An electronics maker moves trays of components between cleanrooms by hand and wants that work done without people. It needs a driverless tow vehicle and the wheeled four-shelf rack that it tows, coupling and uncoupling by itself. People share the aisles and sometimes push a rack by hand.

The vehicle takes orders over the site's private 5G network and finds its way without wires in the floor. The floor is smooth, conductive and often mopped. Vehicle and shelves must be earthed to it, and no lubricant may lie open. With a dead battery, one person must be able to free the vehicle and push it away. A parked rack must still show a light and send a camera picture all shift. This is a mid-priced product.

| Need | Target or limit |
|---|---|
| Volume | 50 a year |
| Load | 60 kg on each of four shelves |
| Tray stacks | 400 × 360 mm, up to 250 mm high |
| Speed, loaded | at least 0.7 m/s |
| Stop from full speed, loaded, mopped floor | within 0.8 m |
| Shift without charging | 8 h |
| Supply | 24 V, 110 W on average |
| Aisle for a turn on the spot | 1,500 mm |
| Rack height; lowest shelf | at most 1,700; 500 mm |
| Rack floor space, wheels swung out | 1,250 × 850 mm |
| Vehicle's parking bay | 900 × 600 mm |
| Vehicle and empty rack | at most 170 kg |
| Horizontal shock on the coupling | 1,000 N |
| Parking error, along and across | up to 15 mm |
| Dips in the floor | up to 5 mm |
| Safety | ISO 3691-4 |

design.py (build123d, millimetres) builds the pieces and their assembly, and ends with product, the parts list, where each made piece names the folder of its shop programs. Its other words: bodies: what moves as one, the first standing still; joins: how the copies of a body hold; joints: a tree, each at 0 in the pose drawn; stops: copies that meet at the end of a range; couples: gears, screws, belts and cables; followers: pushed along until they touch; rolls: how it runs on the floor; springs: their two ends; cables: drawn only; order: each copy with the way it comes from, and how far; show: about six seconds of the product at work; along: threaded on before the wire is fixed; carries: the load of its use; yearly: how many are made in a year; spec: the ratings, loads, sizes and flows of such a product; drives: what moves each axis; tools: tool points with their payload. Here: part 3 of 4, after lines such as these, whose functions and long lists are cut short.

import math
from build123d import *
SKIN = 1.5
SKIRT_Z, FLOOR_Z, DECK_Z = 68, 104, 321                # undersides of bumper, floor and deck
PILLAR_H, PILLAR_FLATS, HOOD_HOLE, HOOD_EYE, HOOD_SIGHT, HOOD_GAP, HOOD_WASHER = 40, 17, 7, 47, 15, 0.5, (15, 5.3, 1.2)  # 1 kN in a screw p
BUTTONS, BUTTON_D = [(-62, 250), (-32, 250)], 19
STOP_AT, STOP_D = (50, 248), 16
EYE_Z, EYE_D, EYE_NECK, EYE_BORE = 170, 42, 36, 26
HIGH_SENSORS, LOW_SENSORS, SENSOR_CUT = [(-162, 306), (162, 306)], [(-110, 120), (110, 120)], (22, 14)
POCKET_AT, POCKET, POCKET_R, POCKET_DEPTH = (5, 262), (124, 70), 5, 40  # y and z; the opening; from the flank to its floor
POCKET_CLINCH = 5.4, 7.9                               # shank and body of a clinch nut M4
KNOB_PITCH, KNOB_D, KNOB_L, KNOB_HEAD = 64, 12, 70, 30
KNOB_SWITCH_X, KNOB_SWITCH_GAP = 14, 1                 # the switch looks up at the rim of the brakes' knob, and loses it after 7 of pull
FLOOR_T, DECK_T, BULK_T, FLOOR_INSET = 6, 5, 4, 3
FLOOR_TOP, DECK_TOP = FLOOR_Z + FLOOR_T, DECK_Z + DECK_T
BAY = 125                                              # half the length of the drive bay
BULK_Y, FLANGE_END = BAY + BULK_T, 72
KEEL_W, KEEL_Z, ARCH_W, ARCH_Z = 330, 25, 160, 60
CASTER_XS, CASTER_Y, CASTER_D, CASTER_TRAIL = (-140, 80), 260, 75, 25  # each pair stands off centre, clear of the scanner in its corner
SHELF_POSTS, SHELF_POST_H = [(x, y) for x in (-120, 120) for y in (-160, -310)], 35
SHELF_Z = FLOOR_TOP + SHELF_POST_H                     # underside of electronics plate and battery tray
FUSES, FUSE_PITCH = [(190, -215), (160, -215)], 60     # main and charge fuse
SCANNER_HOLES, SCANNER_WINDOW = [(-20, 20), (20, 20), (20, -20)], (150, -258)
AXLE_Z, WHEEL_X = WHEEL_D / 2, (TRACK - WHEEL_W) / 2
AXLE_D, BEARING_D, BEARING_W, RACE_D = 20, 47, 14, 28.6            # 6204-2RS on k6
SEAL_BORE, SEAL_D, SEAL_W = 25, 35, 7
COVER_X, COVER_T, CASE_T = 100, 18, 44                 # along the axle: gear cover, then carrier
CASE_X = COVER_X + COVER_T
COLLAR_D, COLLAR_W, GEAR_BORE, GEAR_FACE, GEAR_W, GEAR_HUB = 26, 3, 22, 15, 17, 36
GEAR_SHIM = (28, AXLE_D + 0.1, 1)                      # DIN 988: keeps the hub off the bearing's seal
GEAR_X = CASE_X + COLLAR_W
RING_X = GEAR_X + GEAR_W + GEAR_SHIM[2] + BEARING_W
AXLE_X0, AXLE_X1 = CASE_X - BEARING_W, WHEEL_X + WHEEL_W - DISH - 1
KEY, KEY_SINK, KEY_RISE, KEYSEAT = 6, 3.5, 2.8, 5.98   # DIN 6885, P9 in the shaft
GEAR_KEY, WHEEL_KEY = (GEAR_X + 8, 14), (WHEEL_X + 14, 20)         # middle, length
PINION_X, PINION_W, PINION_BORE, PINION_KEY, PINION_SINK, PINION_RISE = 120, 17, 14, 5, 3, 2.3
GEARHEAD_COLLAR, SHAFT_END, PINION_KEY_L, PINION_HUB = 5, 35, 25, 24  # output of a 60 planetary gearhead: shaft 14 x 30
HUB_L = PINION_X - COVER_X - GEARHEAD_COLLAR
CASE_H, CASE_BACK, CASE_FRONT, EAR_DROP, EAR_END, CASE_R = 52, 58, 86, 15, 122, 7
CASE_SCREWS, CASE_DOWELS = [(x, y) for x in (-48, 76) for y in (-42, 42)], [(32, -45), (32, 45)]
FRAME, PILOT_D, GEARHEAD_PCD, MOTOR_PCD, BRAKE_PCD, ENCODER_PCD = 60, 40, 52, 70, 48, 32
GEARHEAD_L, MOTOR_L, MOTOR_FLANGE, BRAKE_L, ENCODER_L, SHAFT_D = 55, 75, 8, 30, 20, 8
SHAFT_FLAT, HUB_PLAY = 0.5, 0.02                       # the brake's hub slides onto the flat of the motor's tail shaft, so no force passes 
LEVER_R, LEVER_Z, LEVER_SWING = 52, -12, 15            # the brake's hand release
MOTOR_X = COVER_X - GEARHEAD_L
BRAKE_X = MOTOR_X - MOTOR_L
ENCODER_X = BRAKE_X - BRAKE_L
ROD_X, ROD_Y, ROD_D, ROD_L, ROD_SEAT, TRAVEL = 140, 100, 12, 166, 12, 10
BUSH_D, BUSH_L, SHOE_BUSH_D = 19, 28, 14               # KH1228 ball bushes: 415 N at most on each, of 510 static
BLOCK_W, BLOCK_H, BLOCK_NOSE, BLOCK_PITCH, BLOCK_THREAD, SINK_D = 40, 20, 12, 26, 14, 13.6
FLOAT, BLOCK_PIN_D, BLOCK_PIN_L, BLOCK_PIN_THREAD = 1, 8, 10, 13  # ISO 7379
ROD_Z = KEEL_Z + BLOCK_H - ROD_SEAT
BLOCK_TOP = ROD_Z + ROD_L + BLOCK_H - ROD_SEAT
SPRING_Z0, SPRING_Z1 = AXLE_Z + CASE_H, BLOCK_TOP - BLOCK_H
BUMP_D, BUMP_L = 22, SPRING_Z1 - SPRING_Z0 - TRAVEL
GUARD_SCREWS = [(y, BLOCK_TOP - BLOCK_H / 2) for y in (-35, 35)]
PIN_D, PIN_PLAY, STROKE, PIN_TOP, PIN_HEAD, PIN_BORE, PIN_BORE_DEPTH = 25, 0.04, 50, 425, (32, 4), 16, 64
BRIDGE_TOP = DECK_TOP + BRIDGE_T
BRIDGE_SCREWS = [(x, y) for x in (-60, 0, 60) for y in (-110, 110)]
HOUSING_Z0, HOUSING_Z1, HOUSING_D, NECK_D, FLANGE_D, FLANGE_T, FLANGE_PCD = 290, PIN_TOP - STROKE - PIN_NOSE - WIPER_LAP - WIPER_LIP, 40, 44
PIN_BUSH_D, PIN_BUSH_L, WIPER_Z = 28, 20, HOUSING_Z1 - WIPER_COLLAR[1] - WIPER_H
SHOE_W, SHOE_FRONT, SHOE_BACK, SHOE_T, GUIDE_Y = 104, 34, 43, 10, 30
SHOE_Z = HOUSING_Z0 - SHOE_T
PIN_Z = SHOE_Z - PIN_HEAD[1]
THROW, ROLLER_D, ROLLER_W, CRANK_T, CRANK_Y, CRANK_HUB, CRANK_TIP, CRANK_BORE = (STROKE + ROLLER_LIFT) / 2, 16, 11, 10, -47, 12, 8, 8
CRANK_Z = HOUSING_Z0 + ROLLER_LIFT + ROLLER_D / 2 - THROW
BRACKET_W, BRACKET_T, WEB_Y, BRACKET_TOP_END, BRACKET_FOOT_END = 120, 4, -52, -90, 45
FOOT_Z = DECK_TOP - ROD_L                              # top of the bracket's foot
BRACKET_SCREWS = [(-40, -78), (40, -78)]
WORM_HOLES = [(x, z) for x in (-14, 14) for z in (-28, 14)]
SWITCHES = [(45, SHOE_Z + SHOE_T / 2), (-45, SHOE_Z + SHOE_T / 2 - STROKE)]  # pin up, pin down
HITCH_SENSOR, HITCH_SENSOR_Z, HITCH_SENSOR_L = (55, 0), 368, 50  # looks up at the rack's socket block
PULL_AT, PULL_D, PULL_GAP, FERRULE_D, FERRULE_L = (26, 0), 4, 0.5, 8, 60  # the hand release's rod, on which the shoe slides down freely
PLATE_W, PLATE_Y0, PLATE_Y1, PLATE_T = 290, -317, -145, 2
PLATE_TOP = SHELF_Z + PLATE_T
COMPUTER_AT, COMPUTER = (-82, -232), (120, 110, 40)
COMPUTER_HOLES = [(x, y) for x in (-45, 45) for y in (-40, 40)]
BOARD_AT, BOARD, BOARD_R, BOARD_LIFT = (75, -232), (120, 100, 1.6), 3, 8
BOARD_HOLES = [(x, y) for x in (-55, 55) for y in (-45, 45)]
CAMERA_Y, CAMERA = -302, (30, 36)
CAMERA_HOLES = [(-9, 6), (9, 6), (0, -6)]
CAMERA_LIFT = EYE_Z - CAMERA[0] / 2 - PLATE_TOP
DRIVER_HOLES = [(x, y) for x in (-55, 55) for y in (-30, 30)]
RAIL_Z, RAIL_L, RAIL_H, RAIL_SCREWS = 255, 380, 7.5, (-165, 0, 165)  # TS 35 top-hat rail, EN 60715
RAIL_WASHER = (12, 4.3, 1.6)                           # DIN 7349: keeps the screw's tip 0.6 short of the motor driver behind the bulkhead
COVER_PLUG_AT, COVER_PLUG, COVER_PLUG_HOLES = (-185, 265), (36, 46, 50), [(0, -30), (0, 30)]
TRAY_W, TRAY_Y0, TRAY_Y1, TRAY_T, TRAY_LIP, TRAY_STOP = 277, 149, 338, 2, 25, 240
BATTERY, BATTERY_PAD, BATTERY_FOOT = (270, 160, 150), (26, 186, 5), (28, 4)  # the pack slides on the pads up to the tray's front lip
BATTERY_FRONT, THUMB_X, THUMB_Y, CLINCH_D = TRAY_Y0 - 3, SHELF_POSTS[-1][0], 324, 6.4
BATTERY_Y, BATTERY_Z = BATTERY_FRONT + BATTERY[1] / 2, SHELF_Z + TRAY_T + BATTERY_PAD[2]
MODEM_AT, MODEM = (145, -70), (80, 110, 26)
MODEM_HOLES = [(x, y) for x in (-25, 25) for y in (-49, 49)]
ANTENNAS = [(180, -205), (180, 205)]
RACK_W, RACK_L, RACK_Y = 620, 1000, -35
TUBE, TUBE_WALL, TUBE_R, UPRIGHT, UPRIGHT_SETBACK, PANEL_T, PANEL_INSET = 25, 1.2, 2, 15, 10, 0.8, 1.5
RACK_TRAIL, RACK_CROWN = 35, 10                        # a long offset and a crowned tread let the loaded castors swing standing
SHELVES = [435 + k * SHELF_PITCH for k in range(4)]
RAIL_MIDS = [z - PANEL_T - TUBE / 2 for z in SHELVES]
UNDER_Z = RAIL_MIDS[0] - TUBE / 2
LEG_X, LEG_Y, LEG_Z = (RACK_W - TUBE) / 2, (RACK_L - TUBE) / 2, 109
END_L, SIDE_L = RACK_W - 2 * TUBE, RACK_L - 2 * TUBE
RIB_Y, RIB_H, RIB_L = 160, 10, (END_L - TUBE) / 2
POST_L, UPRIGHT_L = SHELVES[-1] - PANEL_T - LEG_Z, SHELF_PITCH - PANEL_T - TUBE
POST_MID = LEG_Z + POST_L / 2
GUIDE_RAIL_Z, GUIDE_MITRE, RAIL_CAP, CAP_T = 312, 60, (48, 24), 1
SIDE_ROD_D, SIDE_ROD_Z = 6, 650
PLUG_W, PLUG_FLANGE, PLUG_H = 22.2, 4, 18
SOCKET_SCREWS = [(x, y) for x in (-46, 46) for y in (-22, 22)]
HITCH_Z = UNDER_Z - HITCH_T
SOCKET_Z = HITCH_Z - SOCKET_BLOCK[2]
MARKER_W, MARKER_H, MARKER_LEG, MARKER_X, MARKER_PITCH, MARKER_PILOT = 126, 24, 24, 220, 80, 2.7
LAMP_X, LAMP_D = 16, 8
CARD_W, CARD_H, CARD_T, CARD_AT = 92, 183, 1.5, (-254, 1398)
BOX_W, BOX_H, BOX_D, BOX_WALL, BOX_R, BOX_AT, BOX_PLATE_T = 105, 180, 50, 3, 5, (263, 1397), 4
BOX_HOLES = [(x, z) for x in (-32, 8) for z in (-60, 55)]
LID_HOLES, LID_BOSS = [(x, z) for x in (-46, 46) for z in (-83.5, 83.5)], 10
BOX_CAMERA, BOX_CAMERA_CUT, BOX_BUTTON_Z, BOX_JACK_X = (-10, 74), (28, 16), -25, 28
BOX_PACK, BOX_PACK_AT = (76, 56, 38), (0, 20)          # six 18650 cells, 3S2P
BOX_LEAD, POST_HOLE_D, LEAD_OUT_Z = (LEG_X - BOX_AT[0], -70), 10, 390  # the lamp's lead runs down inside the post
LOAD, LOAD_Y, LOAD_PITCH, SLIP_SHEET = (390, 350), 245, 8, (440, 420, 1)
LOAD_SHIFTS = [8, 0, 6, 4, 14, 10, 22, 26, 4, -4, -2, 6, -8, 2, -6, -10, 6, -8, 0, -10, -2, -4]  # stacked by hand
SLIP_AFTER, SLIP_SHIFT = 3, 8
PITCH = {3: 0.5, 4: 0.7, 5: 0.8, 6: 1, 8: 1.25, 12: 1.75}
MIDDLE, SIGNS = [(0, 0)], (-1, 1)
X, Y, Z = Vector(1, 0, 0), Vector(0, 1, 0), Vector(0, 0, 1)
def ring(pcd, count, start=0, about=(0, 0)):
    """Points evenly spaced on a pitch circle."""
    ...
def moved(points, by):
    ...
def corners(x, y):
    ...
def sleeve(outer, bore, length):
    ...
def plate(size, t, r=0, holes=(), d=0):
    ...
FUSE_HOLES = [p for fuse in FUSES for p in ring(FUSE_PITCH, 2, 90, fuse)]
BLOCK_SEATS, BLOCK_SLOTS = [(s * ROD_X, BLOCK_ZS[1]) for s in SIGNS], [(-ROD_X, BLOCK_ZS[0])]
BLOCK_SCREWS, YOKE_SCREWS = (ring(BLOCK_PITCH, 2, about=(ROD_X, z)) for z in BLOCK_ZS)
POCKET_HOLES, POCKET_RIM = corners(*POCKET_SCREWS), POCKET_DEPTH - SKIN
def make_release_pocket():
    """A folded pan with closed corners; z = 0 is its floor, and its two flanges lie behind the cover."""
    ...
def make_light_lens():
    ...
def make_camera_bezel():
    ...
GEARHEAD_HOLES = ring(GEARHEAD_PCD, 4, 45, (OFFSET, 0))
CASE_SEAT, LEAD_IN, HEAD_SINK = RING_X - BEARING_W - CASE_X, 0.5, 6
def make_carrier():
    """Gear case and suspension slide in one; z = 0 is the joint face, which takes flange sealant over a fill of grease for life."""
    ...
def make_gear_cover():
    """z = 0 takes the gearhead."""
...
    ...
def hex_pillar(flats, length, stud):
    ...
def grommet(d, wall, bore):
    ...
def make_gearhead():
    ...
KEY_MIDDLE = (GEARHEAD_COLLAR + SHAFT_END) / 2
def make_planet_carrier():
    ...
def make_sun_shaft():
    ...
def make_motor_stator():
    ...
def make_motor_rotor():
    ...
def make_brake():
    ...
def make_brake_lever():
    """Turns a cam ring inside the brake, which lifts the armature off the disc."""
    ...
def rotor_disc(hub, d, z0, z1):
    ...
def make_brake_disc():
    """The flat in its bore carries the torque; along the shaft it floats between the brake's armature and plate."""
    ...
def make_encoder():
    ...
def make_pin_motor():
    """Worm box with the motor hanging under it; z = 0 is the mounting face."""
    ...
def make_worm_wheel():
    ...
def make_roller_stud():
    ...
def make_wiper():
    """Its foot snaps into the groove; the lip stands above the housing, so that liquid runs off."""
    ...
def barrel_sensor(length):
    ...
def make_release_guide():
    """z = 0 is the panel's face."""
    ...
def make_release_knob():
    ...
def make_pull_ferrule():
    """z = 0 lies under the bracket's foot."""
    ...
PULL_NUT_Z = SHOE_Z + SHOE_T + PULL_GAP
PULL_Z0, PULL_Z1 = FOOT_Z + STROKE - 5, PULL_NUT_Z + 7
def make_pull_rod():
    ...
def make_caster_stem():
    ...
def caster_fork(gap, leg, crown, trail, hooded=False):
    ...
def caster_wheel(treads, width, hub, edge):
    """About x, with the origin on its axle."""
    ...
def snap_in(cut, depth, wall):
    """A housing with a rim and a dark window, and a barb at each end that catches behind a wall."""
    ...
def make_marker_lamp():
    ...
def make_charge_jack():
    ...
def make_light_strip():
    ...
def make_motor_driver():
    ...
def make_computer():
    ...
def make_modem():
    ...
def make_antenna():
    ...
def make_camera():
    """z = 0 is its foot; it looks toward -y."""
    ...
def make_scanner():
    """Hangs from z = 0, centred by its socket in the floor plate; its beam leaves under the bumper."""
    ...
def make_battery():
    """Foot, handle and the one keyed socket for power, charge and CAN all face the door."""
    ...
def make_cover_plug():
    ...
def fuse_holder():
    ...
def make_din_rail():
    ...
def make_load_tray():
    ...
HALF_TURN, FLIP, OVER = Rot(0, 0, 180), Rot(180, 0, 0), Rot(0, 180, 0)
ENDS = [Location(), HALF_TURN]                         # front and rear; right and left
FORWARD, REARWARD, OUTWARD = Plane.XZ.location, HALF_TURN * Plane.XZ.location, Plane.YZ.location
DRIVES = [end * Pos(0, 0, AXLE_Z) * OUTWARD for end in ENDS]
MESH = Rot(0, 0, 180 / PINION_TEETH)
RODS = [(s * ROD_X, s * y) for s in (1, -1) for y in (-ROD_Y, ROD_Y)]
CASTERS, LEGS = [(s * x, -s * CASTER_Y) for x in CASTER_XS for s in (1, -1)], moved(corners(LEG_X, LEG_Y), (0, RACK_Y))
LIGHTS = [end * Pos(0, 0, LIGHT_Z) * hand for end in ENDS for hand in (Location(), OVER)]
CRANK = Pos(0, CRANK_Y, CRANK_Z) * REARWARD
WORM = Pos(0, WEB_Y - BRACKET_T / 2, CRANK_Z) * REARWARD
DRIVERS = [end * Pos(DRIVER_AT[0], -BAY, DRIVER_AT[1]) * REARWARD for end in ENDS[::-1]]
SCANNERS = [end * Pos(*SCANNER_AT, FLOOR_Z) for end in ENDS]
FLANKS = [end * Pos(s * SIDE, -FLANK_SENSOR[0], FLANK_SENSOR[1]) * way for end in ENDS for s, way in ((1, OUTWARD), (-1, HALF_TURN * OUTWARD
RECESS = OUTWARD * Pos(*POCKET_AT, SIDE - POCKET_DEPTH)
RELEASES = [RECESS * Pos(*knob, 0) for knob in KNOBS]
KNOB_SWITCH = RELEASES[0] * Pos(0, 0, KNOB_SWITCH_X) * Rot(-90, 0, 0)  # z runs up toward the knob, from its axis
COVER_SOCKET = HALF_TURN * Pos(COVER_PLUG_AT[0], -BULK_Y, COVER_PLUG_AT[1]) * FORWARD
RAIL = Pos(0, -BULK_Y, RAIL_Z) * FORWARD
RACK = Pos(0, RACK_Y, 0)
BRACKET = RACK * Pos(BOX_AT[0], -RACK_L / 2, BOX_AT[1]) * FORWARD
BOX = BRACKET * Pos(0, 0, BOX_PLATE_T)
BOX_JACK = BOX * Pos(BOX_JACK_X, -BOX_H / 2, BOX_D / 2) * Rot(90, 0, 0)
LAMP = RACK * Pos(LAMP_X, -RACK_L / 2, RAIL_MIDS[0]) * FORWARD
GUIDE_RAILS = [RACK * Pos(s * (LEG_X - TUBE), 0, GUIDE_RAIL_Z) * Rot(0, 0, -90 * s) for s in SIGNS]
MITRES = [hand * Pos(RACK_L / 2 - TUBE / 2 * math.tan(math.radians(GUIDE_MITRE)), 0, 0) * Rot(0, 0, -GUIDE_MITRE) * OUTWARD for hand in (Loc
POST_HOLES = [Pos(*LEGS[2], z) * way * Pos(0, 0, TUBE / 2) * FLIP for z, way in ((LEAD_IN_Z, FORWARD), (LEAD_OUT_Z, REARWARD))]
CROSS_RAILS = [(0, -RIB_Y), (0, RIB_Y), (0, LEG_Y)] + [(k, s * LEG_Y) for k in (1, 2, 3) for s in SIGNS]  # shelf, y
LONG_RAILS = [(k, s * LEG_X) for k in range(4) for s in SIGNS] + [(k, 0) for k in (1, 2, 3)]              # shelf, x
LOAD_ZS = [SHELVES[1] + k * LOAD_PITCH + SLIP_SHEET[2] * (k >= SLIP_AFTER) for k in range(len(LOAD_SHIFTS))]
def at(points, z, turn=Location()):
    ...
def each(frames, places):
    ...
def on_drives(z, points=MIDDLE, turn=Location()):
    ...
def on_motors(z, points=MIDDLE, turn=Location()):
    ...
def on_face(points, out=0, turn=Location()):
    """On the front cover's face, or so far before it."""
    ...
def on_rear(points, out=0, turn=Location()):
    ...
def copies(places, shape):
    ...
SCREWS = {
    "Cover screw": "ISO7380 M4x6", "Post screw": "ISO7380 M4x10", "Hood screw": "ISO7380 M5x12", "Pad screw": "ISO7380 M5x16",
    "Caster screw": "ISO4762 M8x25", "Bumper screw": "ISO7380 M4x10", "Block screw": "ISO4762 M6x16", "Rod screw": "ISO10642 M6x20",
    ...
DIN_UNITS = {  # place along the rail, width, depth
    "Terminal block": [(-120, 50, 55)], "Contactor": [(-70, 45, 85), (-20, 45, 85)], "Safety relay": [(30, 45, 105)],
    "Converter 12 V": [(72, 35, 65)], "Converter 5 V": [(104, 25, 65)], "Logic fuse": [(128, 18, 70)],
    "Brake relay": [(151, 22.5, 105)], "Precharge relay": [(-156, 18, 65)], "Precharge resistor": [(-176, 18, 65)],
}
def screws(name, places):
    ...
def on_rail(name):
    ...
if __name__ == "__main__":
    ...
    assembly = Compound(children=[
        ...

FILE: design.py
        *copies(on_face(HIGH_SENSORS, 0, Rot(0, 0, 90)) + on_face(LOW_SENSORS) + on_rear(LOW_SENSORS) + FLANKS, snap_in(SENSOR_CUT, 18, SKIN)),  # Range sensor
        *copies(on_face([(0, EYE_Z)]), make_camera_bezel()),  # Camera bezel
        *copies(LIGHTS, make_light_lens()),  # Light lens
        *copies(LIGHTS, make_light_strip()),  # Light strip
        # drives, right then left
        *copies(on_drives(CASE_X), make_carrier()),  # Carrier
        *copies(on_drives(COVER_X), make_gear_cover()),  # Gear cover
        *copies(on_drives(CASE_X - 10, CASE_DOWELS), dowel(5, 20)),  # Case dowel
        *screws("Case screw", on_drives(COVER_X, CASE_SCREWS, FLIP)),  # Case screw
        *copies(each(DRIVES, [Pos(0, 0, z) for z in (AXLE_X0, RING_X - BEARING_W)]), sleeve(BEARING_D, RACE_D + 0.1, BEARING_W)),  # Outer ring
        *copies(each(DRIVES, [Pos(0, 0, z) for z in (AXLE_X0, RING_X - BEARING_W)]), sleeve(RACE_D, AXLE_D, BEARING_W)),  # Inner ring
        *copies(on_drives(CASE_X + CASE_T - SEAL_W), sleeve(SEAL_D, SEAL_BORE - 0.3, SEAL_W)),  # Lip seal
        *copies(DRIVES, make_axle()),  # Axle
        *copies(on_drives(GEAR_X), make_gear()),  # Gear
        *copies(on_drives(GEAR_X + GEAR_W), sleeve(*GEAR_SHIM)),  # Gear shim
        *copies(on_drives(GEAR_KEY[0], [(GEAR_BORE / 2 - KEY_SINK, 0)]), key(KEY, GEAR_KEY[1])),  # Gear key
        *copies(on_drives(RING_X), make_seal_ring()),  # Seal ring
        *copies(on_drives(WHEEL_KEY[0], [(AXLE_D / 2 - KEY_SINK, 0)]), key(KEY, WHEEL_KEY[1])),  # Wheel key
        *copies(on_drives(WHEEL_X), make_wheel_hub()),  # Wheel hub
        *copies(on_drives(WHEEL_X), make_tyre()),  # Tyre
        *copies(on_drives(AXLE_X1 + 1), sleeve(28, 9, 3)),  # Wheel washer
        *copies(on_drives(AXLE_X1 + 4), sleeve(13.5, 8.7, 2.5)),  # Lock washer
        *screws("Wheel screw", on_drives(AXLE_X1 + 6.5)),  # Wheel screw
        *copies(on_motors(COVER_X), make_gearhead()),  # Gearhead
        *copies(on_motors(COVER_X, turn=MESH), make_planet_carrier()),  # Planet carrier
        *copies(on_motors(COVER_X), make_sun_shaft()),  # Sun shaft
        *screws("Gearhead screw", on_drives(CASE_X - HEAD_SINK, GEARHEAD_HOLES)),  # Gearhead screw
        *copies(on_motors(PINION_X - HUB_L, turn=MESH), make_pinion()),  # Pinion
        *copies(on_motors(COVER_X + KEY_MIDDLE, turn=MESH * Pos(PINION_BORE / 2 - PINION_SINK, 0, 0)), key(PINION_KEY, PINION_KEY_L)),  # Pinion key
        *copies(on_motors(PINION_X + PINION_W), sleeve(20, 5.3, 1.5)),  # Pinion washer
        *screws("Pinion screw", on_motors(PINION_X + PINION_W + 1.5)),  # Pinion screw
        *copies(on_motors(MOTOR_X), make_motor_stator()),  # Motor stator
        *copies(on_motors(MOTOR_X), make_motor_rotor()),  # Motor rotor
        *screws("Motor screw", on_motors(MOTOR_X - MOTOR_FLANGE, ring(MOTOR_PCD, 4, 45), FLIP)),  # Motor screw
        *copies(on_motors(BRAKE_X), make_brake()),  # Brake
        *copies(on_motors(BRAKE_X), make_brake_disc()),  # Brake disc
        *copies(on_motors(BRAKE_X), make_brake_lever()),  # Brake lever
        *screws("Brake screw", on_motors(ENCODER_X, ring(BRAKE_PCD, 3, 30), FLIP)),  # Brake screw
        *copies(on_motors(ENCODER_X), make_encoder()),  # Encoder
        *copies(on_motors(ENCODER_X), rotor_disc(12, 24, -10, -9)),  # Code disc
        *screws("Encoder screw", on_motors(ENCODER_X - ENCODER_L, ring(ENCODER_PCD, 2), FLIP)),  # Encoder screw
        # suspension
        *copies(at(RODS, ROD_Z) + [Pos(0, GUIDE_Y, FOOT_Z)], make_guide_rod()),  # Guide rod
        *copies([Pos(x, y, z) for x, y in RODS for z in (AXLE_Z - EAR_DROP, SPRING_Z0 - BUSH_L)], sleeve(BUSH_D, ROD_D + 0.04, BUSH_L)),  # Rod bush
        *copies(at(RODS, SPRING_Z0), make_wheel_spring()),  # Wheel spring
        *copies(at(RODS, SPRING_Z1 - BUMP_L), make_bump_stop()),  # Bump stop
        *copies(at(RODS, KEEL_Z + BLOCK_H), make_droop_stop()),  # Droop stop
        *copies(each(ENDS, [Pos(ROD_X, -ROD_Y, KEEL_Z) * HALF_TURN]), make_end_block()),  # End block
        *copies(each(ENDS, [Pos(ROD_X, ROD_Y, KEEL_Z)]), make_floating_block()),  # Floating block
        *copies(each(ENDS, [Pos(ROD_X, 0, BLOCK_TOP) * OVER]), make_yoke()),  # Yoke
        *screws("Rod screw", [Pos(x, y, z) * turn for x, y in RODS for z, turn in ((KEEL_Z, FLIP), (BLOCK_TOP, Location()))] + [Pos(0, GUIDE_Y, BRIDGE_TOP)]),  # Rod screw
        *copies(each(ENDS, [FORWARD * Pos(x, z, BAY - FLOAT * (x < 0)) for x, z in BLOCK_SEATS + BLOCK_SLOTS]), make_block_pin()),  # Block pin
        *screws("Block screw", each(ENDS, each([FORWARD], at(BLOCK_SCREWS + YOKE_SCREWS, BULK_Y)))),  # Block screw
        *copies(ENDS, make_wheel_guard()),  # Wheel guard
        *screws("Guard screw", each(ENDS, each([OUTWARD], at(GUARD_SCREWS, ROD_X + BLOCK_W / 2 + SKIN)))),  # Guard screw
        # tow pin
        Pos(0, 0, DECK_TOP) * make_pin_bridge(),  # Pin bridge-1
        Location() * make_pin_bracket(),  # Pin bracket-1
        *screws("Bridge screw", at(BRIDGE_SCREWS, BRIDGE_TOP)),  # Bridge screw
        *screws("Bracket screw", at(BRACKET_SCREWS, BRIDGE_TOP)),  # Bracket screw
        Pos(0, 0, HOUSING_Z0) * make_pin_housing(),  # Pin housing-1
        *screws("Housing screw", at(FLANGE_HOLES, BRIDGE_TOP + FLANGE_T)),  # Housing screw
        *copies([Pos(0, 0, z) for z in (HOUSING_Z0 + 1, WIPER_Z - 1 - PIN_BUSH_L)], sleeve(PIN_BUSH_D, PIN_D + 0.02, PIN_BUSH_L)),  # Pin bush
        Pos(0, 0, WIPER_Z) * make_wiper(),  # Wiper-1
        Pos(0, 0, PIN_Z) * make_tow_pin(),  # Tow pin-1

        Pos(0, 0, SHOE_Z) * make_pin_shoe(),  # Pin shoe-1
        Pos(0, GUIDE_Y, SHOE_Z) * sleeve(SHOE_BUSH_D, ROD_D + 0.2, SHOE_T),  # Shoe bush-1
        *screws("Shoe screw", [Pos(0, -(PIN_D - PIN_PLAY) / 2 - 16, SHOE_Z + SHOE_T / 2) * FORWARD]),  # Shoe screw
        Pos(0, 0, FOOT_Z) * make_spring_guide(),  # Spring guide-1
        Pos(0, 0, FOOT_Z) * make_pin_spring(),  # Pin spring-1
        *screws("Foot screw", at([(0, 0), (0, GUIDE_Y)], FOOT_Z - BRACKET_T, FLIP)),  # Foot screw
        WORM * make_pin_motor(),  # Pin motor-1
        WORM * make_worm_wheel(),  # Worm wheel-1
        *screws("Worm screw", each([WORM], at(WORM_HOLES, BRACKET_T))),  # Worm screw
        CRANK * make_crank(),  # Crank-1
        *screws("Crank screw", [CRANK * Pos(0, SHAFT_FLAT - CRANK_BORE / 2 - 8, CRANK_T / 2) * FORWARD]),  # Crank screw
        CRANK * Pos(0, THROW, CRANK_T) * make_roller_stud(),  # Roller stud-1
        CRANK * Pos(0, THROW, CRANK_T + 1) * sleeve(ROLLER_D, 8.06, ROLLER_W),  # Roller-1
        *copies([Pos(x, -SHOE_FRONT - 2, z) * REARWARD for x, z in SWITCHES], barrel_sensor(40)),  # Pin switch
        *copies([Pos(x, WEB_Y, z) * way * Pos(0, 0, BRACKET_T / 2) for way in (REARWARD, FORWARD) for x, z in SWITCHES], nut(12, 18, 6)),  # Switch nut
        Pos(*HITCH_SENSOR, HITCH_SENSOR_Z) * barrel_sensor(HITCH_SENSOR_L),  # Hitch sensor-1
        *copies([Pos(*HITCH_SENSOR, z) * Rot(0, 0, 90) for z in (BRIDGE_TOP, DECK_TOP - 6)], nut(12, 18, 6)),  # Sensor nut
        # hand releases: brakes, then pin
        RECESS * make_release_pocket(),  # Release pocket-1
        *copies(each([RECESS], at(POCKET_HOLES, POCKET_RIM - SKIN, FLIP)), clinch_nut(4, *POCKET_CLINCH)),  # Pocket nut
        *screws("Pocket screw", each([RECESS], at(POCKET_HOLES, POCKET_DEPTH))),  # Pocket screw
        KNOB_SWITCH * Pos(0, 0, -KNOB_HEAD / 2 - KNOB_SWITCH_GAP) * barrel_sensor(40),  # Release switch-1
        *copies(each([KNOB_SWITCH], [Pos(0, 0, -POCKET[1] / 2), Pos(0, 0, -POCKET[1] / 2 - SKIN) * FLIP]), nut(12, 18, 6)),  # Release switch nut
        *copies(RELEASES, make_release_guide()),  # Release guide
        *copies(RELEASES, make_release_knob()),  # Release knob
        *copies(each(RELEASES, [Pos(0, 0, -SKIN) * FLIP]), nut(KNOB_D, 18, 6)),  # Release nut
        Pos(*PULL_AT, FOOT_Z - BRACKET_T) * make_pull_ferrule(),  # Pull ferrule-1
        Pos(*PULL_AT, 0) * make_pull_rod(),  # Pull rod-1
        Pos(*PULL_AT, PULL_NUT_Z) * Rot(0, 0, 90) * lock_nut(PULL_D, 7, 3.2, 5),  # Pull nut-1
        # electrics
        *copies(DRIVERS, make_motor_driver()),  # Motor driver
        *copies(each(ENDS, at(SHELF_POSTS, FLOOR_TOP)), hex_pillar(8, SHELF_POST_H, FLOOR_T)),  # Shelf pillar
        *screws("Shelf screw", at(SHELF_POSTS, PLATE_TOP)),  # Shelf screw
        Pos(0, 0, SHELF_Z) * make_electronics_plate(),  # Electronics plate-1
        Pos(*COMPUTER_AT, PLATE_TOP) * make_computer(),  # Computer-1
        *copies(at(moved(BOARD_HOLES, BOARD_AT), SHELF_Z), sleeve(4.2, 3, PLATE_T + BOARD_LIFT)),  # Board standoff
        Pos(*BOARD_AT, PLATE_TOP + BOARD_LIFT) * make_control_board(),  # Control board-1
        *screws("Board screw", at(moved(BOARD_HOLES, BOARD_AT), PLATE_TOP + BOARD_LIFT + BOARD[2])),  # Board screw
        Pos(0, CAMERA_Y, PLATE_TOP) * make_camera_block(),  # Camera block-1
        Pos(0, CAMERA_Y, PLATE_TOP + CAMERA_LIFT) * make_camera(),  # Camera-1
        *screws("Camera screw", at(moved(CAMERA_HOLES, (0, CAMERA_Y)), SHELF_Z, FLIP)),  # Camera screw
        *copies(SCANNERS, make_scanner()),  # Scanner
        *screws("Scanner screw", each(SCANNERS, at(SCANNER_HOLES, FLOOR_T))),  # Scanner screw
        RAIL * make_din_rail(),  # DIN rail-1
        *copies(each([RAIL], at([(x, 0) for x in RAIL_SCREWS], 1)), sleeve(*RAIL_WASHER)),  # Rail washer
        *screws("Rail screw", each([RAIL], at([(x, 0) for x in RAIL_SCREWS], 1 + RAIL_WASHER[2]))),  # Rail screw
        *on_rail("Terminal block"),  # Terminal block
        *on_rail("Contactor"),  # Contactor
        *on_rail("Safety relay"),  # Safety relay
        *on_rail("Converter 12 V"),  # Converter 12 V
        *on_rail("Converter 5 V"),  # Converter 5 V
        *on_rail("Logic fuse"),  # Logic fuse
        *on_rail("Brake relay"),  # Brake relay
        *on_rail("Precharge relay"),  # Precharge relay
        *on_rail("Precharge resistor"),  # Precharge resistor
        Pos(0, 0, SHELF_Z) * make_battery_tray(),  # Battery tray-1
        *copies(at(THUMB_SCREWS, SHELF_Z, FLIP), clinch_nut(5, CLINCH_D, 8.7)),  # Tray nut
        *copies(at([(x, 0) for x, _ in THUMB_SCREWS], SHELF_Z + TRAY_T), make_battery_pad()),  # Battery pad
        *screws("Tray screw", at(TRAY_SCREWS, BATTERY_Z - 0.1)),  # Tray screw
        Pos(0, BATTERY_Y, BATTERY_Z) * make_battery(),  # Battery-1
        *copies(at(THUMB_SCREWS, BATTERY_Z + BATTERY_FOOT[1]), make_thumb_screw()),  # Thumb screw
        HALF_TURN * Pos(*FUSES[0], FLOOR_TOP) * fuse_holder(),  # Main fuse-1
        HALF_TURN * Pos(*FUSES[1], FLOOR_TOP) * fuse_holder(),  # Charge fuse-1
        *copies(each([HALF_TURN], at(FUSE_HOLES, FLOOR_TOP + 2)), sleeve(10, 5.3, 1)),  # Fuse washer
        *screws("Fuse screw", each([HALF_TURN], at(FUSE_HOLES, FLOOR_TOP + 3))),  # Fuse screw
        COVER_SOCKET * make_cover_plug(),  # Cover plug-1
        Pos(*MODEM_AT, DECK_TOP) * make_modem(),  # Modem-1
        *copies(at(ANTENNAS, DECK_TOP), make_antenna()),  # Antenna
        *copies(at(ANTENNAS, DECK_Z, FLIP), nut(6, 10, 5.2)),  # Antenna nut
        *screws("Unit screw", each(DRIVERS, at(DRIVER_HOLES, 2)) + at(moved(MODEM_HOLES, MODEM_AT), DECK_TOP + 2) + each([COVER_SOCKET], at(COVER_PLUG_HOLES, 2))),  # Unit screw
        *screws("Computer screw", at(moved(COMPUTER_HOLES, COMPUTER_AT), SHELF_Z, FLIP)),  # Computer screw
        # rack
        *copies(at(LEGS[:2] + LEGS[3:], POST_MID, Rot(0, 90, 0)), make_rack_post()),  # Rack post
        Pos(*LEGS[2], POST_MID) * Rot(0, 90, 0) * make_wired_post(),  # Wired post-1
        *copies(POST_HOLES, grommet(POST_HOLE_D, TUBE_WALL, 6)),  # Post grommet
        RACK * Pos(0, -LEG_Y, RAIL_MIDS[0]) * make_lamp_rail(),  # Lamp rail-1
        *copies([RACK * Pos(0, y, RAIL_MIDS[k]) for k, y in CROSS_RAILS], make_cross_rail()),  # Cross rail
        *copies([RACK * Pos(x, 0, RAIL_MIDS[k]) * Rot(0, 0, 90) for k, x in LONG_RAILS], make_long_rail()),  # Long rail
        *copies([RACK * Pos(x, y, z - PANEL_T - RIB_H / 2) for z in SHELVES[1:] for x, y in corners((TUBE + RIB_L) / 2, RIB_Y)], make_rib()),  # Rib
        *copies([RACK * Pos(0, 0, z - PANEL_T) for z in SHELVES[:-1]], make_shelf_panel()),  # Shelf panel
        RACK * Pos(0, 0, SHELVES[-1] - PANEL_T) * make_top_panel(),  # Top panel-1
        *copies([RACK * Pos(x, y, z + UPRIGHT_L / 2) * Rot(0, 90, 0) for z in SHELVES[:-1] for x, y in corners((END_L - UPRIGHT) / 2, (RACK_L - UPRIGHT) / 2 - UPRIGHT_SETBACK)], make_upright()),  # Upright
        *copies(GUIDE_RAILS, make_guide_rail()),  # Guide rail
        *copies(each(GUIDE_RAILS, MITRES), make_rail_cap()),  # Rail cap
        RACK * Pos(-LEG_X, 0, SIDE_ROD_Z) * Rot(0, 0, 90) * make_side_rod(),  # Side rod-1
        RACK * Pos(0, 0, HITCH_Z) * make_hitch_plate(),  # Hitch plate-1
        Pos(0, 0, SOCKET_Z) * make_socket_block(),  # Socket block-1
        *screws("Socket screw", at(SOCKET_SCREWS, SOCKET_Z + 0.1, FLIP)),  # Socket screw
        RACK * Pos(CARD_AT[0], RACK_L / 2, CARD_AT[1]) * REARWARD * make_card_plate(),  # Card plate-1
        BRACKET * make_box_bracket(),  # Box bracket-1
        *copies(at(LEGS, LEG_Z - PLUG_FLANGE), make_caster_plug()),  # Caster plug
        *copies(at(LEGS, 0), make_caster_stem()),  # Rack caster stem
        *copies(at(LEGS, 0), caster_fork(28, 2.5, 42, RACK_TRAIL, hooded=True)),  # Rack caster fork
        *copies(at(moved(LEGS, (0, -RACK_TRAIL)), CASTER_D / 2), caster_wheel((0,), 25, 27.6, RACK_CROWN)),  # Rack caster wheel
        *copies(each([RACK], at([(s * MARKER_X, -LEG_Y) for s in SIGNS], UNDER_Z)), make_marker_plate()),  # Marker plate
        *screws("Marker screw", each([RACK], at(moved(MARKER_SCREWS, (0, -LEG_Y)), UNDER_Z - SKIN, FLIP))),  # Marker screw
        LAMP * make_marker_lamp(),  # Marker lamp-1
        LAMP * Pos(0, 0, -TUBE) * FLIP * nut(LAMP_D, 13, 4),  # Lamp nut-1
        BOX * make_radio_box(),  # Radio box-1
        *screws("Box screw", each([BOX], at(BOX_HOLES, BOX_WALL))),  # Box screw
        BOX * Pos(0, 0, BOX_D) * make_box_lid(),  # Box lid-1
        *copies(each([BOX], at(LID_HOLES, BOX_D)), make_lid_insert()),  # Lid insert
        *screws("Lid screw", each([BOX], at(LID_HOLES, BOX_D + BOX_WALL))),  # Lid screw
        BOX * Pos(*BOX_CAMERA, BOX_D + BOX_WALL) * snap_in(BOX_CAMERA_CUT, 20, BOX_WALL),  # Roof camera-1
        BOX * Pos(*BOX_PACK_AT, BOX_WALL) * plate(BOX_PACK[:2], BOX_PACK[2], 4),  # Box battery-1
        BOX * Pos(27, -34, BOX_WALL) * plate((40, 38), 28, 2),  # Box radio-1
        BOX_JACK * make_charge_jack(),  # Charge jack-1
        BOX_JACK * Pos(0, 0, -BOX_WALL) * FLIP * nut(8, 11, 3),  # Jack nut-1
        # load
        *copies([RACK * Pos(x, LOAD_Y, z) for x, z in zip(LOAD_SHIFTS, LOAD_ZS)], make_load_tray()),  # Load tray
        RACK * Pos(SLIP_SHIFT, LOAD_Y, LOAD_ZS[SLIP_AFTER] - SLIP_SHEET[2]) * plate(SLIP_SHEET[:2], SLIP_SHEET[2], 5),  # Slip sheet-1
    ])


# ================================================================ the product
def made(name, material, finish, **more):
    return {name: {"folder": name.lower().replace(" ", "_"), "material": material, "finish": finish, **more}}


def bought(name, what, finish, grams, material="steel", threads=()):
    return {name: {"bought": what, "finish": finish, "material": material, "grams": grams, **({"threads": list(threads)} if threads else {})}}


def thread(d, z0, z1, at=MIDDLE, male=False, pitch=None):
    return [{"male": male, "d": d, "pitch": pitch or PITCH[d], "from": [x, y, z0], "to": [x, y, z1]} for x, y in at]


S235, DC01, STAINLESS, ALU, SHEET_ALU, ALLOY = "mild steel S235", "steel DC01", "stainless steel 304", "aluminium 6061-T6", "aluminium 5052-H32", "alloy steel 42CrMo4"
BLACK, WHITE, POLISHED = "black paint", "#dfe3df paint", "stainless steel"
GEARHEAD = "planetary gearbox, 60 frame, 10:1, 15 Nm"
MOTOR = "brushless motor, 60 frame, 24 V 100 W, 3000 rpm, 0.32 Nm, with Hall sensors"
BRAKE = "spring-applied brake 24 V 6 W, 0.2 Nm, with varistor and hand release lever"
ENCODER = "incremental encoder, 1000 lines, 5 V"
WORM_MOTOR = "worm gear motor 24 V 15 W, 20 rpm, 3 Nm, self-locking, with angle sensor on its output shaft"
# Shelves and chassis are earthed to the floor through their castors, whose seats are left bare.
CASTER = "twin-wheel swivel castor 75 mm, plate 100 x 85, 150 kg, conductive (ESD) polyurethane"
RACK_CASTER = "swivel castor 75 mm with M12 stem, 35 offset, double ball race, 100 kg, crowned wheel of conductive (ESD) nylon"
RELEASE, PULL_END = "turn-to-lock pull control for Bowden cables, M12x1, 50 stroke, steel knob", "Bowden cable end with M8 ferrule and M4 rod, 50 stroke"
CAM_ROLLER = "cam follower 16 x 11 with short stud M6x10"
BUTTON_THREAD, STOP_THREAD = thread(BUTTON_D, 0, -24, male=True, pitch=1), thread(STOP_D, 0, -24, male=True, pitch=1)

PIECES = {
    **made("Floor plate", S235, BLACK), **made("Bulkhead", S235, BLACK), **made("End post", S235, BLACK), **made("Deck", S235, BLACK),
    **made("Front cover", DC01, WHITE), **made("Rear cover", DC01, WHITE), **made("Side cover", DC01, WHITE), **made("Battery door", DC01, WHITE),
    **made("Release cover", DC01, WHITE), **made("Belly pan", SHEET_ALU, "black anodised aluminium"), **made("Wheel guard", SHEET_ALU, "black anodised aluminium"),
    **made("Counterweight", S235, BLACK), **made("Traction weight", S235, BLACK), **made("Ballast bar", S235, BLACK), **made("Socket block", "acetal (POM)", "black plastic"),
    **made("Release pocket", DC01, WHITE),
    **made("Fascia", SHEET_ALU, WHITE), **made("Light lens", "acrylic", "#c8f5e0 plastic"), **made("Camera bezel", "ABS", "black plastic"),
    **made("Hood", "ABS", "black plastic"), **made("Guide pad", "acetal (POM)", "white plastic"),
    **made("Bumper", "foam", "#b4bab6 rubber"), **made("Bumper carrier", S235, "zinc steel"),
    **made("Carrier", ALU, "black anodised aluminium"), **made("Gear cover", ALU, "black anodised aluminium"), **made("End block", ALU, "black anodised aluminium"),
    **made("Floating block", ALU, "black anodised aluminium"), **made("Yoke", ALU, "black anodised aluminium"),
    **made("Guide rod", "hardened shaft steel", "chrome"), **made("Axle", ALLOY, "blackened steel"), **made("Seal ring", "stainless steel 420", POLISHED),
    **made("Gear", ALLOY, "blackened steel"), **made("Pinion", ALLOY, "blackened steel"), **made("Wheel hub", ALU, "aluminium"), **made("Tyre", "TPU", "#3a3028 plastic"),
    **made("Wheel spring", "spring steel", "blackened steel"), **made("Bump stop", "rubber NR", "black rubber"), **made("Droop stop", "rubber NR", "black rubber"),
    **made("Tow pin", "stainless steel 420", POLISHED), **made("Pin housing", "free-cutting steel 11SMnPb30", "nickel"), **made("Pin bridge", S235, "zinc steel"),
    **made("Pin bracket", S235, "zinc steel"), **made("Pin shoe", "steel C45", "blackened steel"), **made("Crank", "steel C45", "blackened steel"),
    **made("Spring guide", "stainless steel 303", POLISHED), **made("Pin spring", "spring steel", "blackened steel"),
    **made("Electronics plate", SHEET_ALU, "aluminium"), **made("Control board", "FR4", "green"), **made("Camera block", SHEET_ALU, "aluminium"),
    **made("Battery tray", DC01, "zinc steel"), **made("Battery pad", "acetal (POM)", "white plastic"),
    **{k: v for name in ("Rack post", "Wired post", "Lamp rail", "Cross rail", "Long rail", "Rib", "Upright", "Guide rail", "Side rod", "Shelf panel", "Top panel",
                         "Rail cap", "Hitch plate", "Card plate", "Box bracket", "Caster plug") for k, v in made(name, STAINLESS, POLISHED).items()},
    **made("Marker plate", DC01, "white paint"), **made("Radio box", "PETG", "#9a9fa2 plastic"), **made("Box lid", "PETG", "#9a9fa2 plastic"),
    **{name: {"bought": size} for name, size in SCREWS.items()},
    "Outer ring": {"bought": "BEARING 6204"}, "Inner ring": {"bought": "BEARING 6204"},
    "Fuse washer": {"bought": "ISO7089 M5"}, "Case dowel": {"bought": "ISO2338 5x20"}, "Tray nut": {"bought": "CLINCH M5"}, "Pull nut": {"bought": "ISO10511 M4"},
    **{name: {"bought": "ISO4035 M12x1"} for name in ("Switch nut", "Sensor nut", "Release nut", "Release switch nut")},
    "Antenna nut": {"bought": "ISO4032 M6"}, "Board standoff": {"bought": "STANDOFF M3x10"},
    "Lid insert": {"bought": "INSERT M3x5"}, "Pocket nut": {"bought": "CLINCH M4"}, "Charge jack": {"bought": "JACK 5.5x2.1"}, "Caster nut": {"bought": "ISO7040 M8"}, "Rocker": {"bought": "SWITCH rocker", "finish": "black plastic"},
    **bought("Jack nut", "thin panel nut M8x1", "nickel", 1, "brass", thread(8, 0, 3, pitch=1)),
    **bought("Post grommet", "open grommet for a 10 hole", "black rubber", 1, "rubber"),
    **bought("Button nut", "panel nut M19x1", "nickel", 3, "brass", thread(BUTTON_D, 0, 3, pitch=1)),
    **bought("Stop nut", "panel nut M16x1", "nickel", 3, "brass", thread(STOP_D, 0, 3, pitch=1)),
    **bought("Lamp nut", "panel nut M8x1", "nickel", 2, "brass", thread(LAMP_D, 0, 4, pitch=1)),
    **bought("Hood pillar", "hexagon post 17 x 40, M5 male-female", "aluminium", 27, "aluminium", thread(5, 0, -6, male=True) + thread(5, PILLAR_H, PILLAR_H - 12)),
    **bought("Shelf pillar", "hexagon spacer M5x35, male-female", "nickel", 14, "steel", thread(5, 0, -FLOOR_T, male=True) + thread(5, SHELF_POST_H, SHELF_POST_H - 12)),
    **bought("Grommet", "open grommet for a 40 hole", "black rubber", 6, "rubber"), **bought("Floor grommet", "open grommet for a 14 hole", "black rubber", 1, "rubber"),
    **bought("Gear key", "parallel key DIN 6885 A 6x6x14", "steel", 4), **bought("Wheel key", "parallel key DIN 6885 A 6x6x20", "steel", 5),
    **bought("Pinion key", "parallel key DIN 6885 A 5x5x25", "steel", 5),
    **bought("Wheel washer", "washer DIN 440 9x28x3", "zinc steel", 13), **bought("Lock washer", "wedge lock washer pair M8", "zinc steel", 2),
    **bought("Pinion washer", "washer 5.3x20x1.5", "zinc steel", 3), **bought("Gear shim", "shim ring DIN 988 20x28x1", "steel", 2),
    **bought("Rail washer", "washer DIN 7349 4.3x12x1.6", "zinc steel", 1.2),
    **bought("Hood washer", "washer ISO 7093 5.3x15x1.2, captive on its screw", "blackened steel", 1.5),
    **bought("Block pin", "shoulder screw ISO 7379 8x10, M6", "blackened steel", 11, threads=thread(6, 0, -11, male=True)),
    **bought("Thumb screw", "knurled thumb screw DIN 464 M5x16", "zinc steel", 17, threads=thread(5, 0, -16, male=True)),
    **bought("Release guide", RELEASE, "nickel", 35, "brass", thread(KNOB_D, 0, -14, male=True, pitch=1)), **bought("Release knob", RELEASE, "blackened steel", 65),
    **bought("Release switch", "fail-safe inductive sensor M12, 24 V, 4 mm, two OSSD outputs, PL d", "nickel", 30, "brass", thread(12, 0, -40, male=True, pitch=1)),
    **bought("Pull ferrule", PULL_END, "nickel", 15, "brass", thread(FERRULE_D, 0, 8, male=True)),
    **bought("Pull rod", PULL_END, POLISHED, 9, threads=thread(PULL_D, PULL_Z1, PULL_NUT_Z - 2, male=True)),
    **bought("Lip seal", "shaft seal 25x35x7 NBR", "black rubber", 6, "rubber NBR"), **bought("Wiper", "snap-in rod wiper 25x33x4/7 NBR", "black rubber", 3, "rubber NBR"),
    **bought("Rod bush", "linear ball bush KH1228, 12x19x28, sealed", "steel", 18), **bought("Shoe bush", "polymer plain bush 12x14x10", "#d8c878 plastic", 1, "acetal"),
    **bought("Pin bush", "PTFE-lined bronze bush 25x28x20", "bronze", 20, "bronze"),
    **bought("Caster plate", CASTER, "blackened steel", 400),
    **bought("Caster fork", CASTER, "blackened steel", 380), **bought("Caster wheel", CASTER, "black plastic", 260, "PA6"),
    **bought("Rack caster stem", RACK_CASTER, "zinc steel", 100, threads=thread(12, LEG_Z - PLUG_FLANGE, LEG_Z - PLUG_FLANGE + 15, male=True)),
    **bought("Rack caster fork", RACK_CASTER, "zinc steel", 180), **bought("Rack caster wheel", RACK_CASTER, "#55524f plastic", 110, "PA6"),
    **bought("Gearhead", GEARHEAD, "aluminium", 620, threads=thread(5, 0, -11, ring(GEARHEAD_PCD, 4, 45)) + thread(4, -GEARHEAD_L, 12 - GEARHEAD_L, ring(MOTOR_PCD, 4, 45))),
    **bought("Planet carrier", GEARHEAD, "steel", 230, threads=thread(5, SHAFT_END, SHAFT_END - 13)), **bought("Sun shaft", GEARHEAD, "steel", 50),
    **bought("Motor stator", MOTOR, BLACK, 800, threads=thread(3, -MOTOR_L, 8 - MOTOR_L, ring(BRAKE_PCD, 3, 30))), **bought("Motor rotor", MOTOR, "steel", 320),
    **bought("Brake", BRAKE, "zinc steel", 330, threads=thread(3, -BRAKE_L, 8 - BRAKE_L, ring(ENCODER_PCD, 2))), **bought("Brake disc", BRAKE, "steel", 30),
    **bought("Brake lever", BRAKE, "zinc steel", 5),
    **bought("Encoder", ENCODER, "black plastic", 35, "PC"), **bought("Code disc", ENCODER, "aluminium", 4, "aluminium"),
    **bought("Pin motor", WORM_MOTOR, "zinc steel", 330, threads=thread(4, 0, -9, WORM_HOLES)), **bought("Worm wheel", WORM_MOTOR, "steel", 50),
    **bought("Roller stud", CAM_ROLLER, "steel", 8, threads=thread(6, 0, -CRANK_T, male=True)), **bought("Roller", CAM_ROLLER, "steel", 11),
    **bought("Pin switch", "inductive proximity sensor M12, 24 V, 4 mm", "nickel", 25, "brass", thread(12, 0, -40, male=True, pitch=1)),
    **bought("Hitch sensor", "diffuse photoelectric sensor M12, 24 V, cut-off at 25 mm", "nickel", 30, "brass", thread(12, 0, -HITCH_SENSOR_L, male=True, pitch=1)),
    **bought("Green button", "lit push button 19 mm, 24 V, green", "#7df0a8 plastic", 20, "PC", BUTTON_THREAD),
    **bought("Red button", "lit push button 19 mm, 24 V, red, two contacts", "#ff5a3c plastic", 20, "PC", BUTTON_THREAD),
    **bought("Box button", "latching push button 19 mm, 12 V 3 A", "#ff5a3c plastic", 20, "PC", BUTTON_THREAD),
    **bought("Stop button", "emergency stop button 16 mm, two channels, 24 V", "#5c2a22 plastic", 25, "PC", STOP_THREAD),
    **bought("Isolator", "battery isolator switch 48 V 30 A", "red plastic", 60, "PA6", BUTTON_THREAD),
    **bought("Charge socket", "charge socket 19 mm, 29 V 15 A", "nickel", 25, "brass", BUTTON_THREAD),
    **bought("USB socket", "snap-in USB service socket", "black plastic", 8, "PC"), **bought("Range sensor", "snap-in time-of-flight range sensor 5 V, I2C with stored address", "black plastic", 10, "PC"),
    **bought("Light strip", "flexible LED strip 24 V 2 W, green", "#7df0a8 plastic", 10, "silicone"),
    **bought("Tape switch", "safety edge with tape switch 24 V, 14 x 6, trips at 25 N", "#8e9692 rubber", 70, "TPE"),
    **bought("Motor driver", "brushless servo driver 24 V 15 A, CAN, with two-channel STO, quick-stop input and separate logic supply", "#2c3a55 paint", 380, "aluminium"),
    **bought("Computer", "fanless vision computer 12 V 25 W, CAN port with 120 ohm terminator", "aluminium", 900, "aluminium", thread(4, 0, 8, COMPUTER_HOLES)),
    **bought("Camera", "USB camera with lens, 5 V", "black plastic", 90, "aluminium", thread(3, 0, 8, CAMERA_HOLES)),
    **bought("Scanner", "safety laser scanner 24 V 4 W, 275 degrees, 3 m field, two OSSD outputs, PL d", "black plastic", 600, "PC", thread(5, 0, -8, SCANNER_HOLES)),
    **bought("Modem", "5G modem 12 V 8 W", "aluminium", 280, "aluminium"), **bought("Antenna", "5G puck antenna, M6 stud", "black plastic", 40, "ABS", thread(6, 0, -12, male=True)),
    **bought("DIN rail", "top-hat rail TS 35x7.5, 380 long", "zinc steel", 125), **bought("Terminal block", "distribution terminal block, two poles, 60 A", "grey plastic", 150, "PA6"),
    **bought("Contactor", "DC contactor 40 A, coil 24 V 2 W, with mirror contact (IEC 60947-4-1)", "light grey plastic", 420, "PA6"),
    **bought("Precharge relay", "relay 24 V 6 A with force-guided contacts", "light grey plastic", 70, "PA6"),
    **bought("Precharge resistor", "pre-charge resistor 10 ohm 25 W with thermal fuse, in a rail case", "aluminium", 70, "aluminium"),
    **bought("Brake relay", "safety output module 24 V 1 W, two channels of force-guided contacts in series, 3 A", "yellow plastic", 140, "PA6"),
    **bought("Safety relay", "configurable safety relay 24 V 4 W, PL e, eight two-channel inputs, eight safe outputs, speed and ramp monitor, contactor feedback, monitored reset", "yellow plastic", 280, "PA6"),
    **bought("Converter 12 V", "DC converter 24 V to 12 V 60 W", "dark grey plastic", 200, "PC"), **bought("Converter 5 V", "DC converter 24 V to 5 V 15 W", "dark grey plastic", 80, "PC"),
    **bought("Logic fuse", "fuse terminal with time-lag fuse 6.3 A", "grey plastic", 50, "PA6"), **bought("Main fuse", "fuse holder with fuse 30 A", "black plastic", 60, "PA6"),
    **bought("Battery", "LiFePO4 battery pack 24 V 40 Ah with BMS protection, thermistor, one-way charge port and handle, CAN port with 120 ohm terminator", "#28508c plastic", 10500, "ABS"),
    **bought("Charge fuse", "fuse holder with fuse 15 A", "black plastic", 60, "PA6"),
    **bought("Cover plug", "keyed plug and socket, 4 poles 40 A and 12 poles 5 A", "grey plastic", 120, "PA6"),
    **bought("Marker lamp", "LED marker lamp 12 V 0.3 W, red, M8x1 stem", "#ff2840 plastic", 12, "PC", thread(LAMP_D, 0, -TUBE - 10, male=True, pitch=1)),
    **bought("Roof camera", "snap-in camera module 5 V", "black plastic", 15, "PC"), **bought("Box radio", "5G camera gateway 12 V 4 W", "aluminium", 60, "aluminium"),
    **bought("Box battery", "lithium battery pack 11 V 5.2 Ah with BMS protection, fuse and thermistor", "#28508c plastic", 290, "ABS"),
    "Load tray": {"bought": "conductive component tray 390 x 350", "finish": "black plastic", "material": "PS", "grams": 130, "prop": True},
    "Slip sheet": {"bought": "conductive slip sheet 440 x 420", "finish": "black plastic", "material": "PP", "grams": 160, "prop": True},
}


def of(piece, first, last=None):
    """The names of a run of copies."""
    return [f"{piece}-{k}" for k in range(first, (last or first) + 1)]


def share(piece, k, count=1):
    """The copies that belong to the k-th of several like groups, counted from 0."""
    return of(piece, k * count + 1, (k + 1) * count)


def shares(k, *pieces):
    return [name for p in pieces for name in (share(p, k) if isinstance(p, str) else share(p[0], k, p[1]))]


def joined(how, firsts, seconds):
    """One with several, or pair by pair."""
    pairs = zip(firsts, seconds) if len(firsts) == len(seconds) else [(a, b) for a in firsts for b in seconds]
    return [[a, b, how] for a, b in pairs]


def put(names, way=None, travel=40):
    return {"put": names, **({"from": list(way), "travel": travel} if way else {})}


def lead(names, *moves):
    return {"put": names, "path": [list(move) for move in moves]}


def group(name, steps):
    return {"group": name, "steps": steps}


def hinge(name, on, point, axis, **more):
    return {"name": name, "type": "hinge", "on": on, "moves": name, "at": list(point), "axis": list(axis), **more}


def rail(k, y):
    return "Lamp rail-1" if (k, y) == (0, -LEG_Y) else f"Cross rail-{CROSS_RAILS.index((k, y)) + 1}"


def long_rail(k, x):
    return f"Long rail-{LONG_RAILS.index((k, x)) + 1}"


HANDS = [(0, "right", 1), (1, "left", -1)]
POSTS = [*of("Rack post", 1, 2), "Wired post-1", "Rack post-3"]
PANELS, TRAYS = of("Shelf panel", 1, 3) + ["Top panel-1"], of("Load tray", 1, len(LOAD_SHIFTS))
STACK = TRAYS[:SLIP_AFTER] + ["Slip sheet-1"] + TRAYS[SLIP_AFTER:]
SWITCHGEAR = [name for piece, places in DIN_UNITS.items() for name in of(piece, 1, len(places))]

BRAKE_PULL = LEVER_R * math.sin(math.radians(LEVER_SWING))
FRONT_SENSORS, REAR_SENSORS = of("Range sensor", 1, 4) + of("Range sensor", 7, 8), of("Range sensor", 5, 6) + of("Range sensor", 9, 10)

BODIES = {
    "chassis": ["Deck-1"],
    "pin crank": ["Worm wheel-1", "Crank-1", "Crank screw-1", "Roller stud-1"], "pin roller": ["Roller-1"],
    "tow pin": ["Tow pin-1", "Pin shoe-1", "Shoe bush-1", "Shoe screw-1"],
    "brake release": ["Release knob-1"], "pin release": ["Release knob-2"], "pull rod": ["Pull rod-1", "Pull nut-1"],
    "rack": [*POSTS, *PANELS, *STACK, *of("Cross rail", 1, len(CROSS_RAILS)), *of("Long rail", 1, len(LONG_RAILS)), "Box button-1", "Button nut-5", *of("Box screw", 1, 4),
             *shares(0, "Lamp rail", ("Rib", 12), ("Upright", 12), ("Guide rail", 2), "Side rod", "Hitch plate", "Card plate", "Box bracket", ("Caster plug", 4),
                     ("Rack caster stem", 4), ("Marker plate", 2), ("Marker screw", 4), "Marker lamp", "Lamp nut", "Radio box", "Box lid", ("Lid insert", 4),
                     ("Lid screw", 4), "Roof camera", "Box battery", "Box radio", "Charge jack", "Jack nut", ("Rail cap", 4), ("Post grommet", 2),
                     "Socket block", ("Socket screw", 4))],
}

JOINTS = [
    hinge("pin crank", "chassis", (0, CRANK_Y, CRANK_Z), Y),
    hinge("pin roller", "pin crank", (0, CRANK_Y + CRANK_T + ROLLER_W / 2, CRANK_Z + THROW), Y),
    {"name": "tow pin", "type": "slide", "on": "chassis", "moves": "tow pin", "at": [0, 0, DECK_Z], "axis": list(Z), "range": [-STROKE, 0]},
    {"name": "undock", "type": "slide", "on": "chassis", "moves": "rack", "at": [0, 0, GUIDE_RAIL_Z], "axis": list(Y), "range": [-950, 950],
     "after": {"pin crank": 180}, "comes_out": True},
    # Without power, one knob opens both brakes and the other draws the pin down against its spring; each locks by a quarter turn.
    *[{"name": name, "type": "slide", "on": "chassis", "moves": name, "at": list(RELEASES[k].position), "axis": list(X), "range": [0, pull], "holds_by": shares(k, "Release knob", "Release guide")}
      for k, (name, pull) in enumerate((("brake release", BRAKE_PULL), ("pin release", STROKE)))],
    {"name": "pull rod", "type": "slide", "on": "chassis", "moves": "pull rod", "at": [*PULL_AT, PULL_Z0], "axis": list(Z), "range": [-STROKE, 0]},
]
JOINS = [
    *joined("weld", ["Deck-1"], of("Bulkhead", 1, 2) + of("End post", 1, 4)), *joined("weld", of("Floor plate", 1, 2), of("Bulkhead", 1, 2)),
    *joined("weld", ["Floor plate-1"], of("End post", 1, 2)), *joined("weld", ["Floor plate-2"], of("End post", 3, 4)),
    *joined("glue", of("Bumper", 1, 2), of("Bumper carrier", 1, 2)), *joined("glue", of("Bumper", 1, 2), of("Tape switch", 1, 2)),
    *joined("glue", ["Front cover-1"], ["Fascia-1", "Camera bezel-1", *of("Light lens", 1, 2), *of("Light strip", 1, 2)]),
    *joined("glue", ["Rear cover-1"], of("Light lens", 3, 4) + of("Light strip", 3, 4)),
    *joined("snap", ["Front cover-1"], [*of("Rocker", 1, 4), "USB socket-1", *FRONT_SENSORS]), *joined("snap", ["Rear cover-1"], REAR_SENSORS),
    *joined("press", ["Pin housing-1"], of("Pin bush", 1, 2)), ["Pin housing-1", "Wiper-1", "snap"], ["Pin shoe-1", "Shoe bush-1", "press"],
    *joined("press", ["Electronics plate-1"], of("Board standoff", 1, 4)), *joined("press", ["Battery tray-1"], of("Tray nut", 1, 2)),
    *joined("press", ["Release pocket-1"], of("Pocket nut", 1, 4)),
    *joined("snap", ["DIN rail-1"], SWITCHGEAR),
    *joined("weld", ["Guide rail-1"], of("Rail cap", 1, 2)), *joined("weld", ["Guide rail-2"], of("Rail cap", 3, 4)), *joined("snap", ["Wired post-1"], of("Post grommet", 1, 2)),
    *joined("weld", POSTS, of("Caster plug", 1, 4)), *joined("weld", ["Guide rail-1"], POSTS[:2]), *joined("weld", ["Guide rail-2"], POSTS[2:]),
    *joined("weld", ["Side rod-1"], POSTS[:2]), *joined("weld", ["Hitch plate-1"], [rail(0, s * RIB_Y) for s in SIGNS]),
    ["Card plate-1", POSTS[1], "weld"], ["Box bracket-1", POSTS[2], "weld"], *joined("weld", POSTS * 3, of("Upright", 1, 12)),
    *[join for s in SIGNS for join in joined("weld", [rail(0, s * RIB_Y)], of("Long rail", 1, 2))],
    *joined("press", ["Radio box-1"], of("Lid insert", 1, 4)),  # knurled and melted in
    *joined("glue", ["Radio box-1"], ["Box battery-1", "Box radio-1"]),  # on self-adhesive hook-and-loop pads, so that they come out
    ["Box lid-1", "Roof camera-1", "snap"],
    *joined("rests", STACK, ["Shelf panel-2"] + STACK[:-1]),
]
for k in range(4):
    ends, sides = [rail(k, s * LEG_Y) for s in SIGNS], [long_rail(k, s * LEG_X) for s in SIGNS]
    JOINS += joined("weld", POSTS, ends * 2) + joined("weld", POSTS, [side for side in sides for _ in SIGNS]) + joined("weld", [PANELS[k]], ends + sides)
    if k:
        JOINS += joined("weld", [long_rail(k, 0)], ends + share("Rib", k - 1, 4)) + joined("weld", share("Rib", k - 1, 4), [side for side in sides for _ in SIGNS])
    for kind, on, (x, y), trail in (("Caster", "chassis", CASTERS[k], CASTER_TRAIL), ("Rack caster", "rack", LEGS[k], RACK_TRAIL)):
        swivel, wheel = f"{kind.lower()} swivel {k + 1}", f"{kind.lower()} wheel {k + 1}"
        BODIES |= {swivel: share(f"{kind} fork", k), wheel: share(f"{kind} wheel", k)}
        JOINTS += [hinge(swivel, on, (x, y, 87), Z), hinge(wheel, swivel, (x, y - trail, CASTER_D / 2), X)]

COUPLES = [{"follows": "pull rod", "drive": "pin release", "ratio": -1, "cable": True}]
SPRINGS = [{"copy": "Pin spring-1", "from": ["chassis", [0, 0, FOOT_Z]], "to": ["tow pin", [0, 0, PIN_Z + PIN_BORE_DEPTH]]}]
STOPS = [{"joint": "tow pin", "at": 0, "between": ["Pin shoe-1", "Pin housing-1"]}]
# At the wheel: 0.32 Nm x 30 x 0.85, and 1.75 times that for a few seconds; 100 rpm is 0.78 m/s.
# The pair pulls 213 N rated; 394 kg in all need 60 N to roll and 118 N to speed up at 0.3 m/s2. The tyres slip at 409 N, 380 in a 5 mm dip.
# A castor of the full rack carries 700 N on a patch 5 by 4 and swings standing at 0.6 Nm, which is 17 N at its offset. So a start with all four
# crosswise takes 130 N, and a turn on the spot 51 Nm until they trail, then 29. The tyres give 76 Nm of yaw, the motors 69 at peak and 39 rated.
# Each brake holds 80 N at its tyre, 94 with the gears' drag, and the tyre grips with 205, or 102 on a mopped floor: the wheels don't lock.
# Pin crank: the brakes are opened first, which slackens the hitch, and it takes 1.8 Nm; with 213 N left on the pin, 4 Nm for a second.
DRIVE_LIST = [{"joint": "pin crank", "by": ["Pin motor-1", "Worm wheel-1"], "rated": 3, "peak": 6, "speed": 120, "brake": False}]
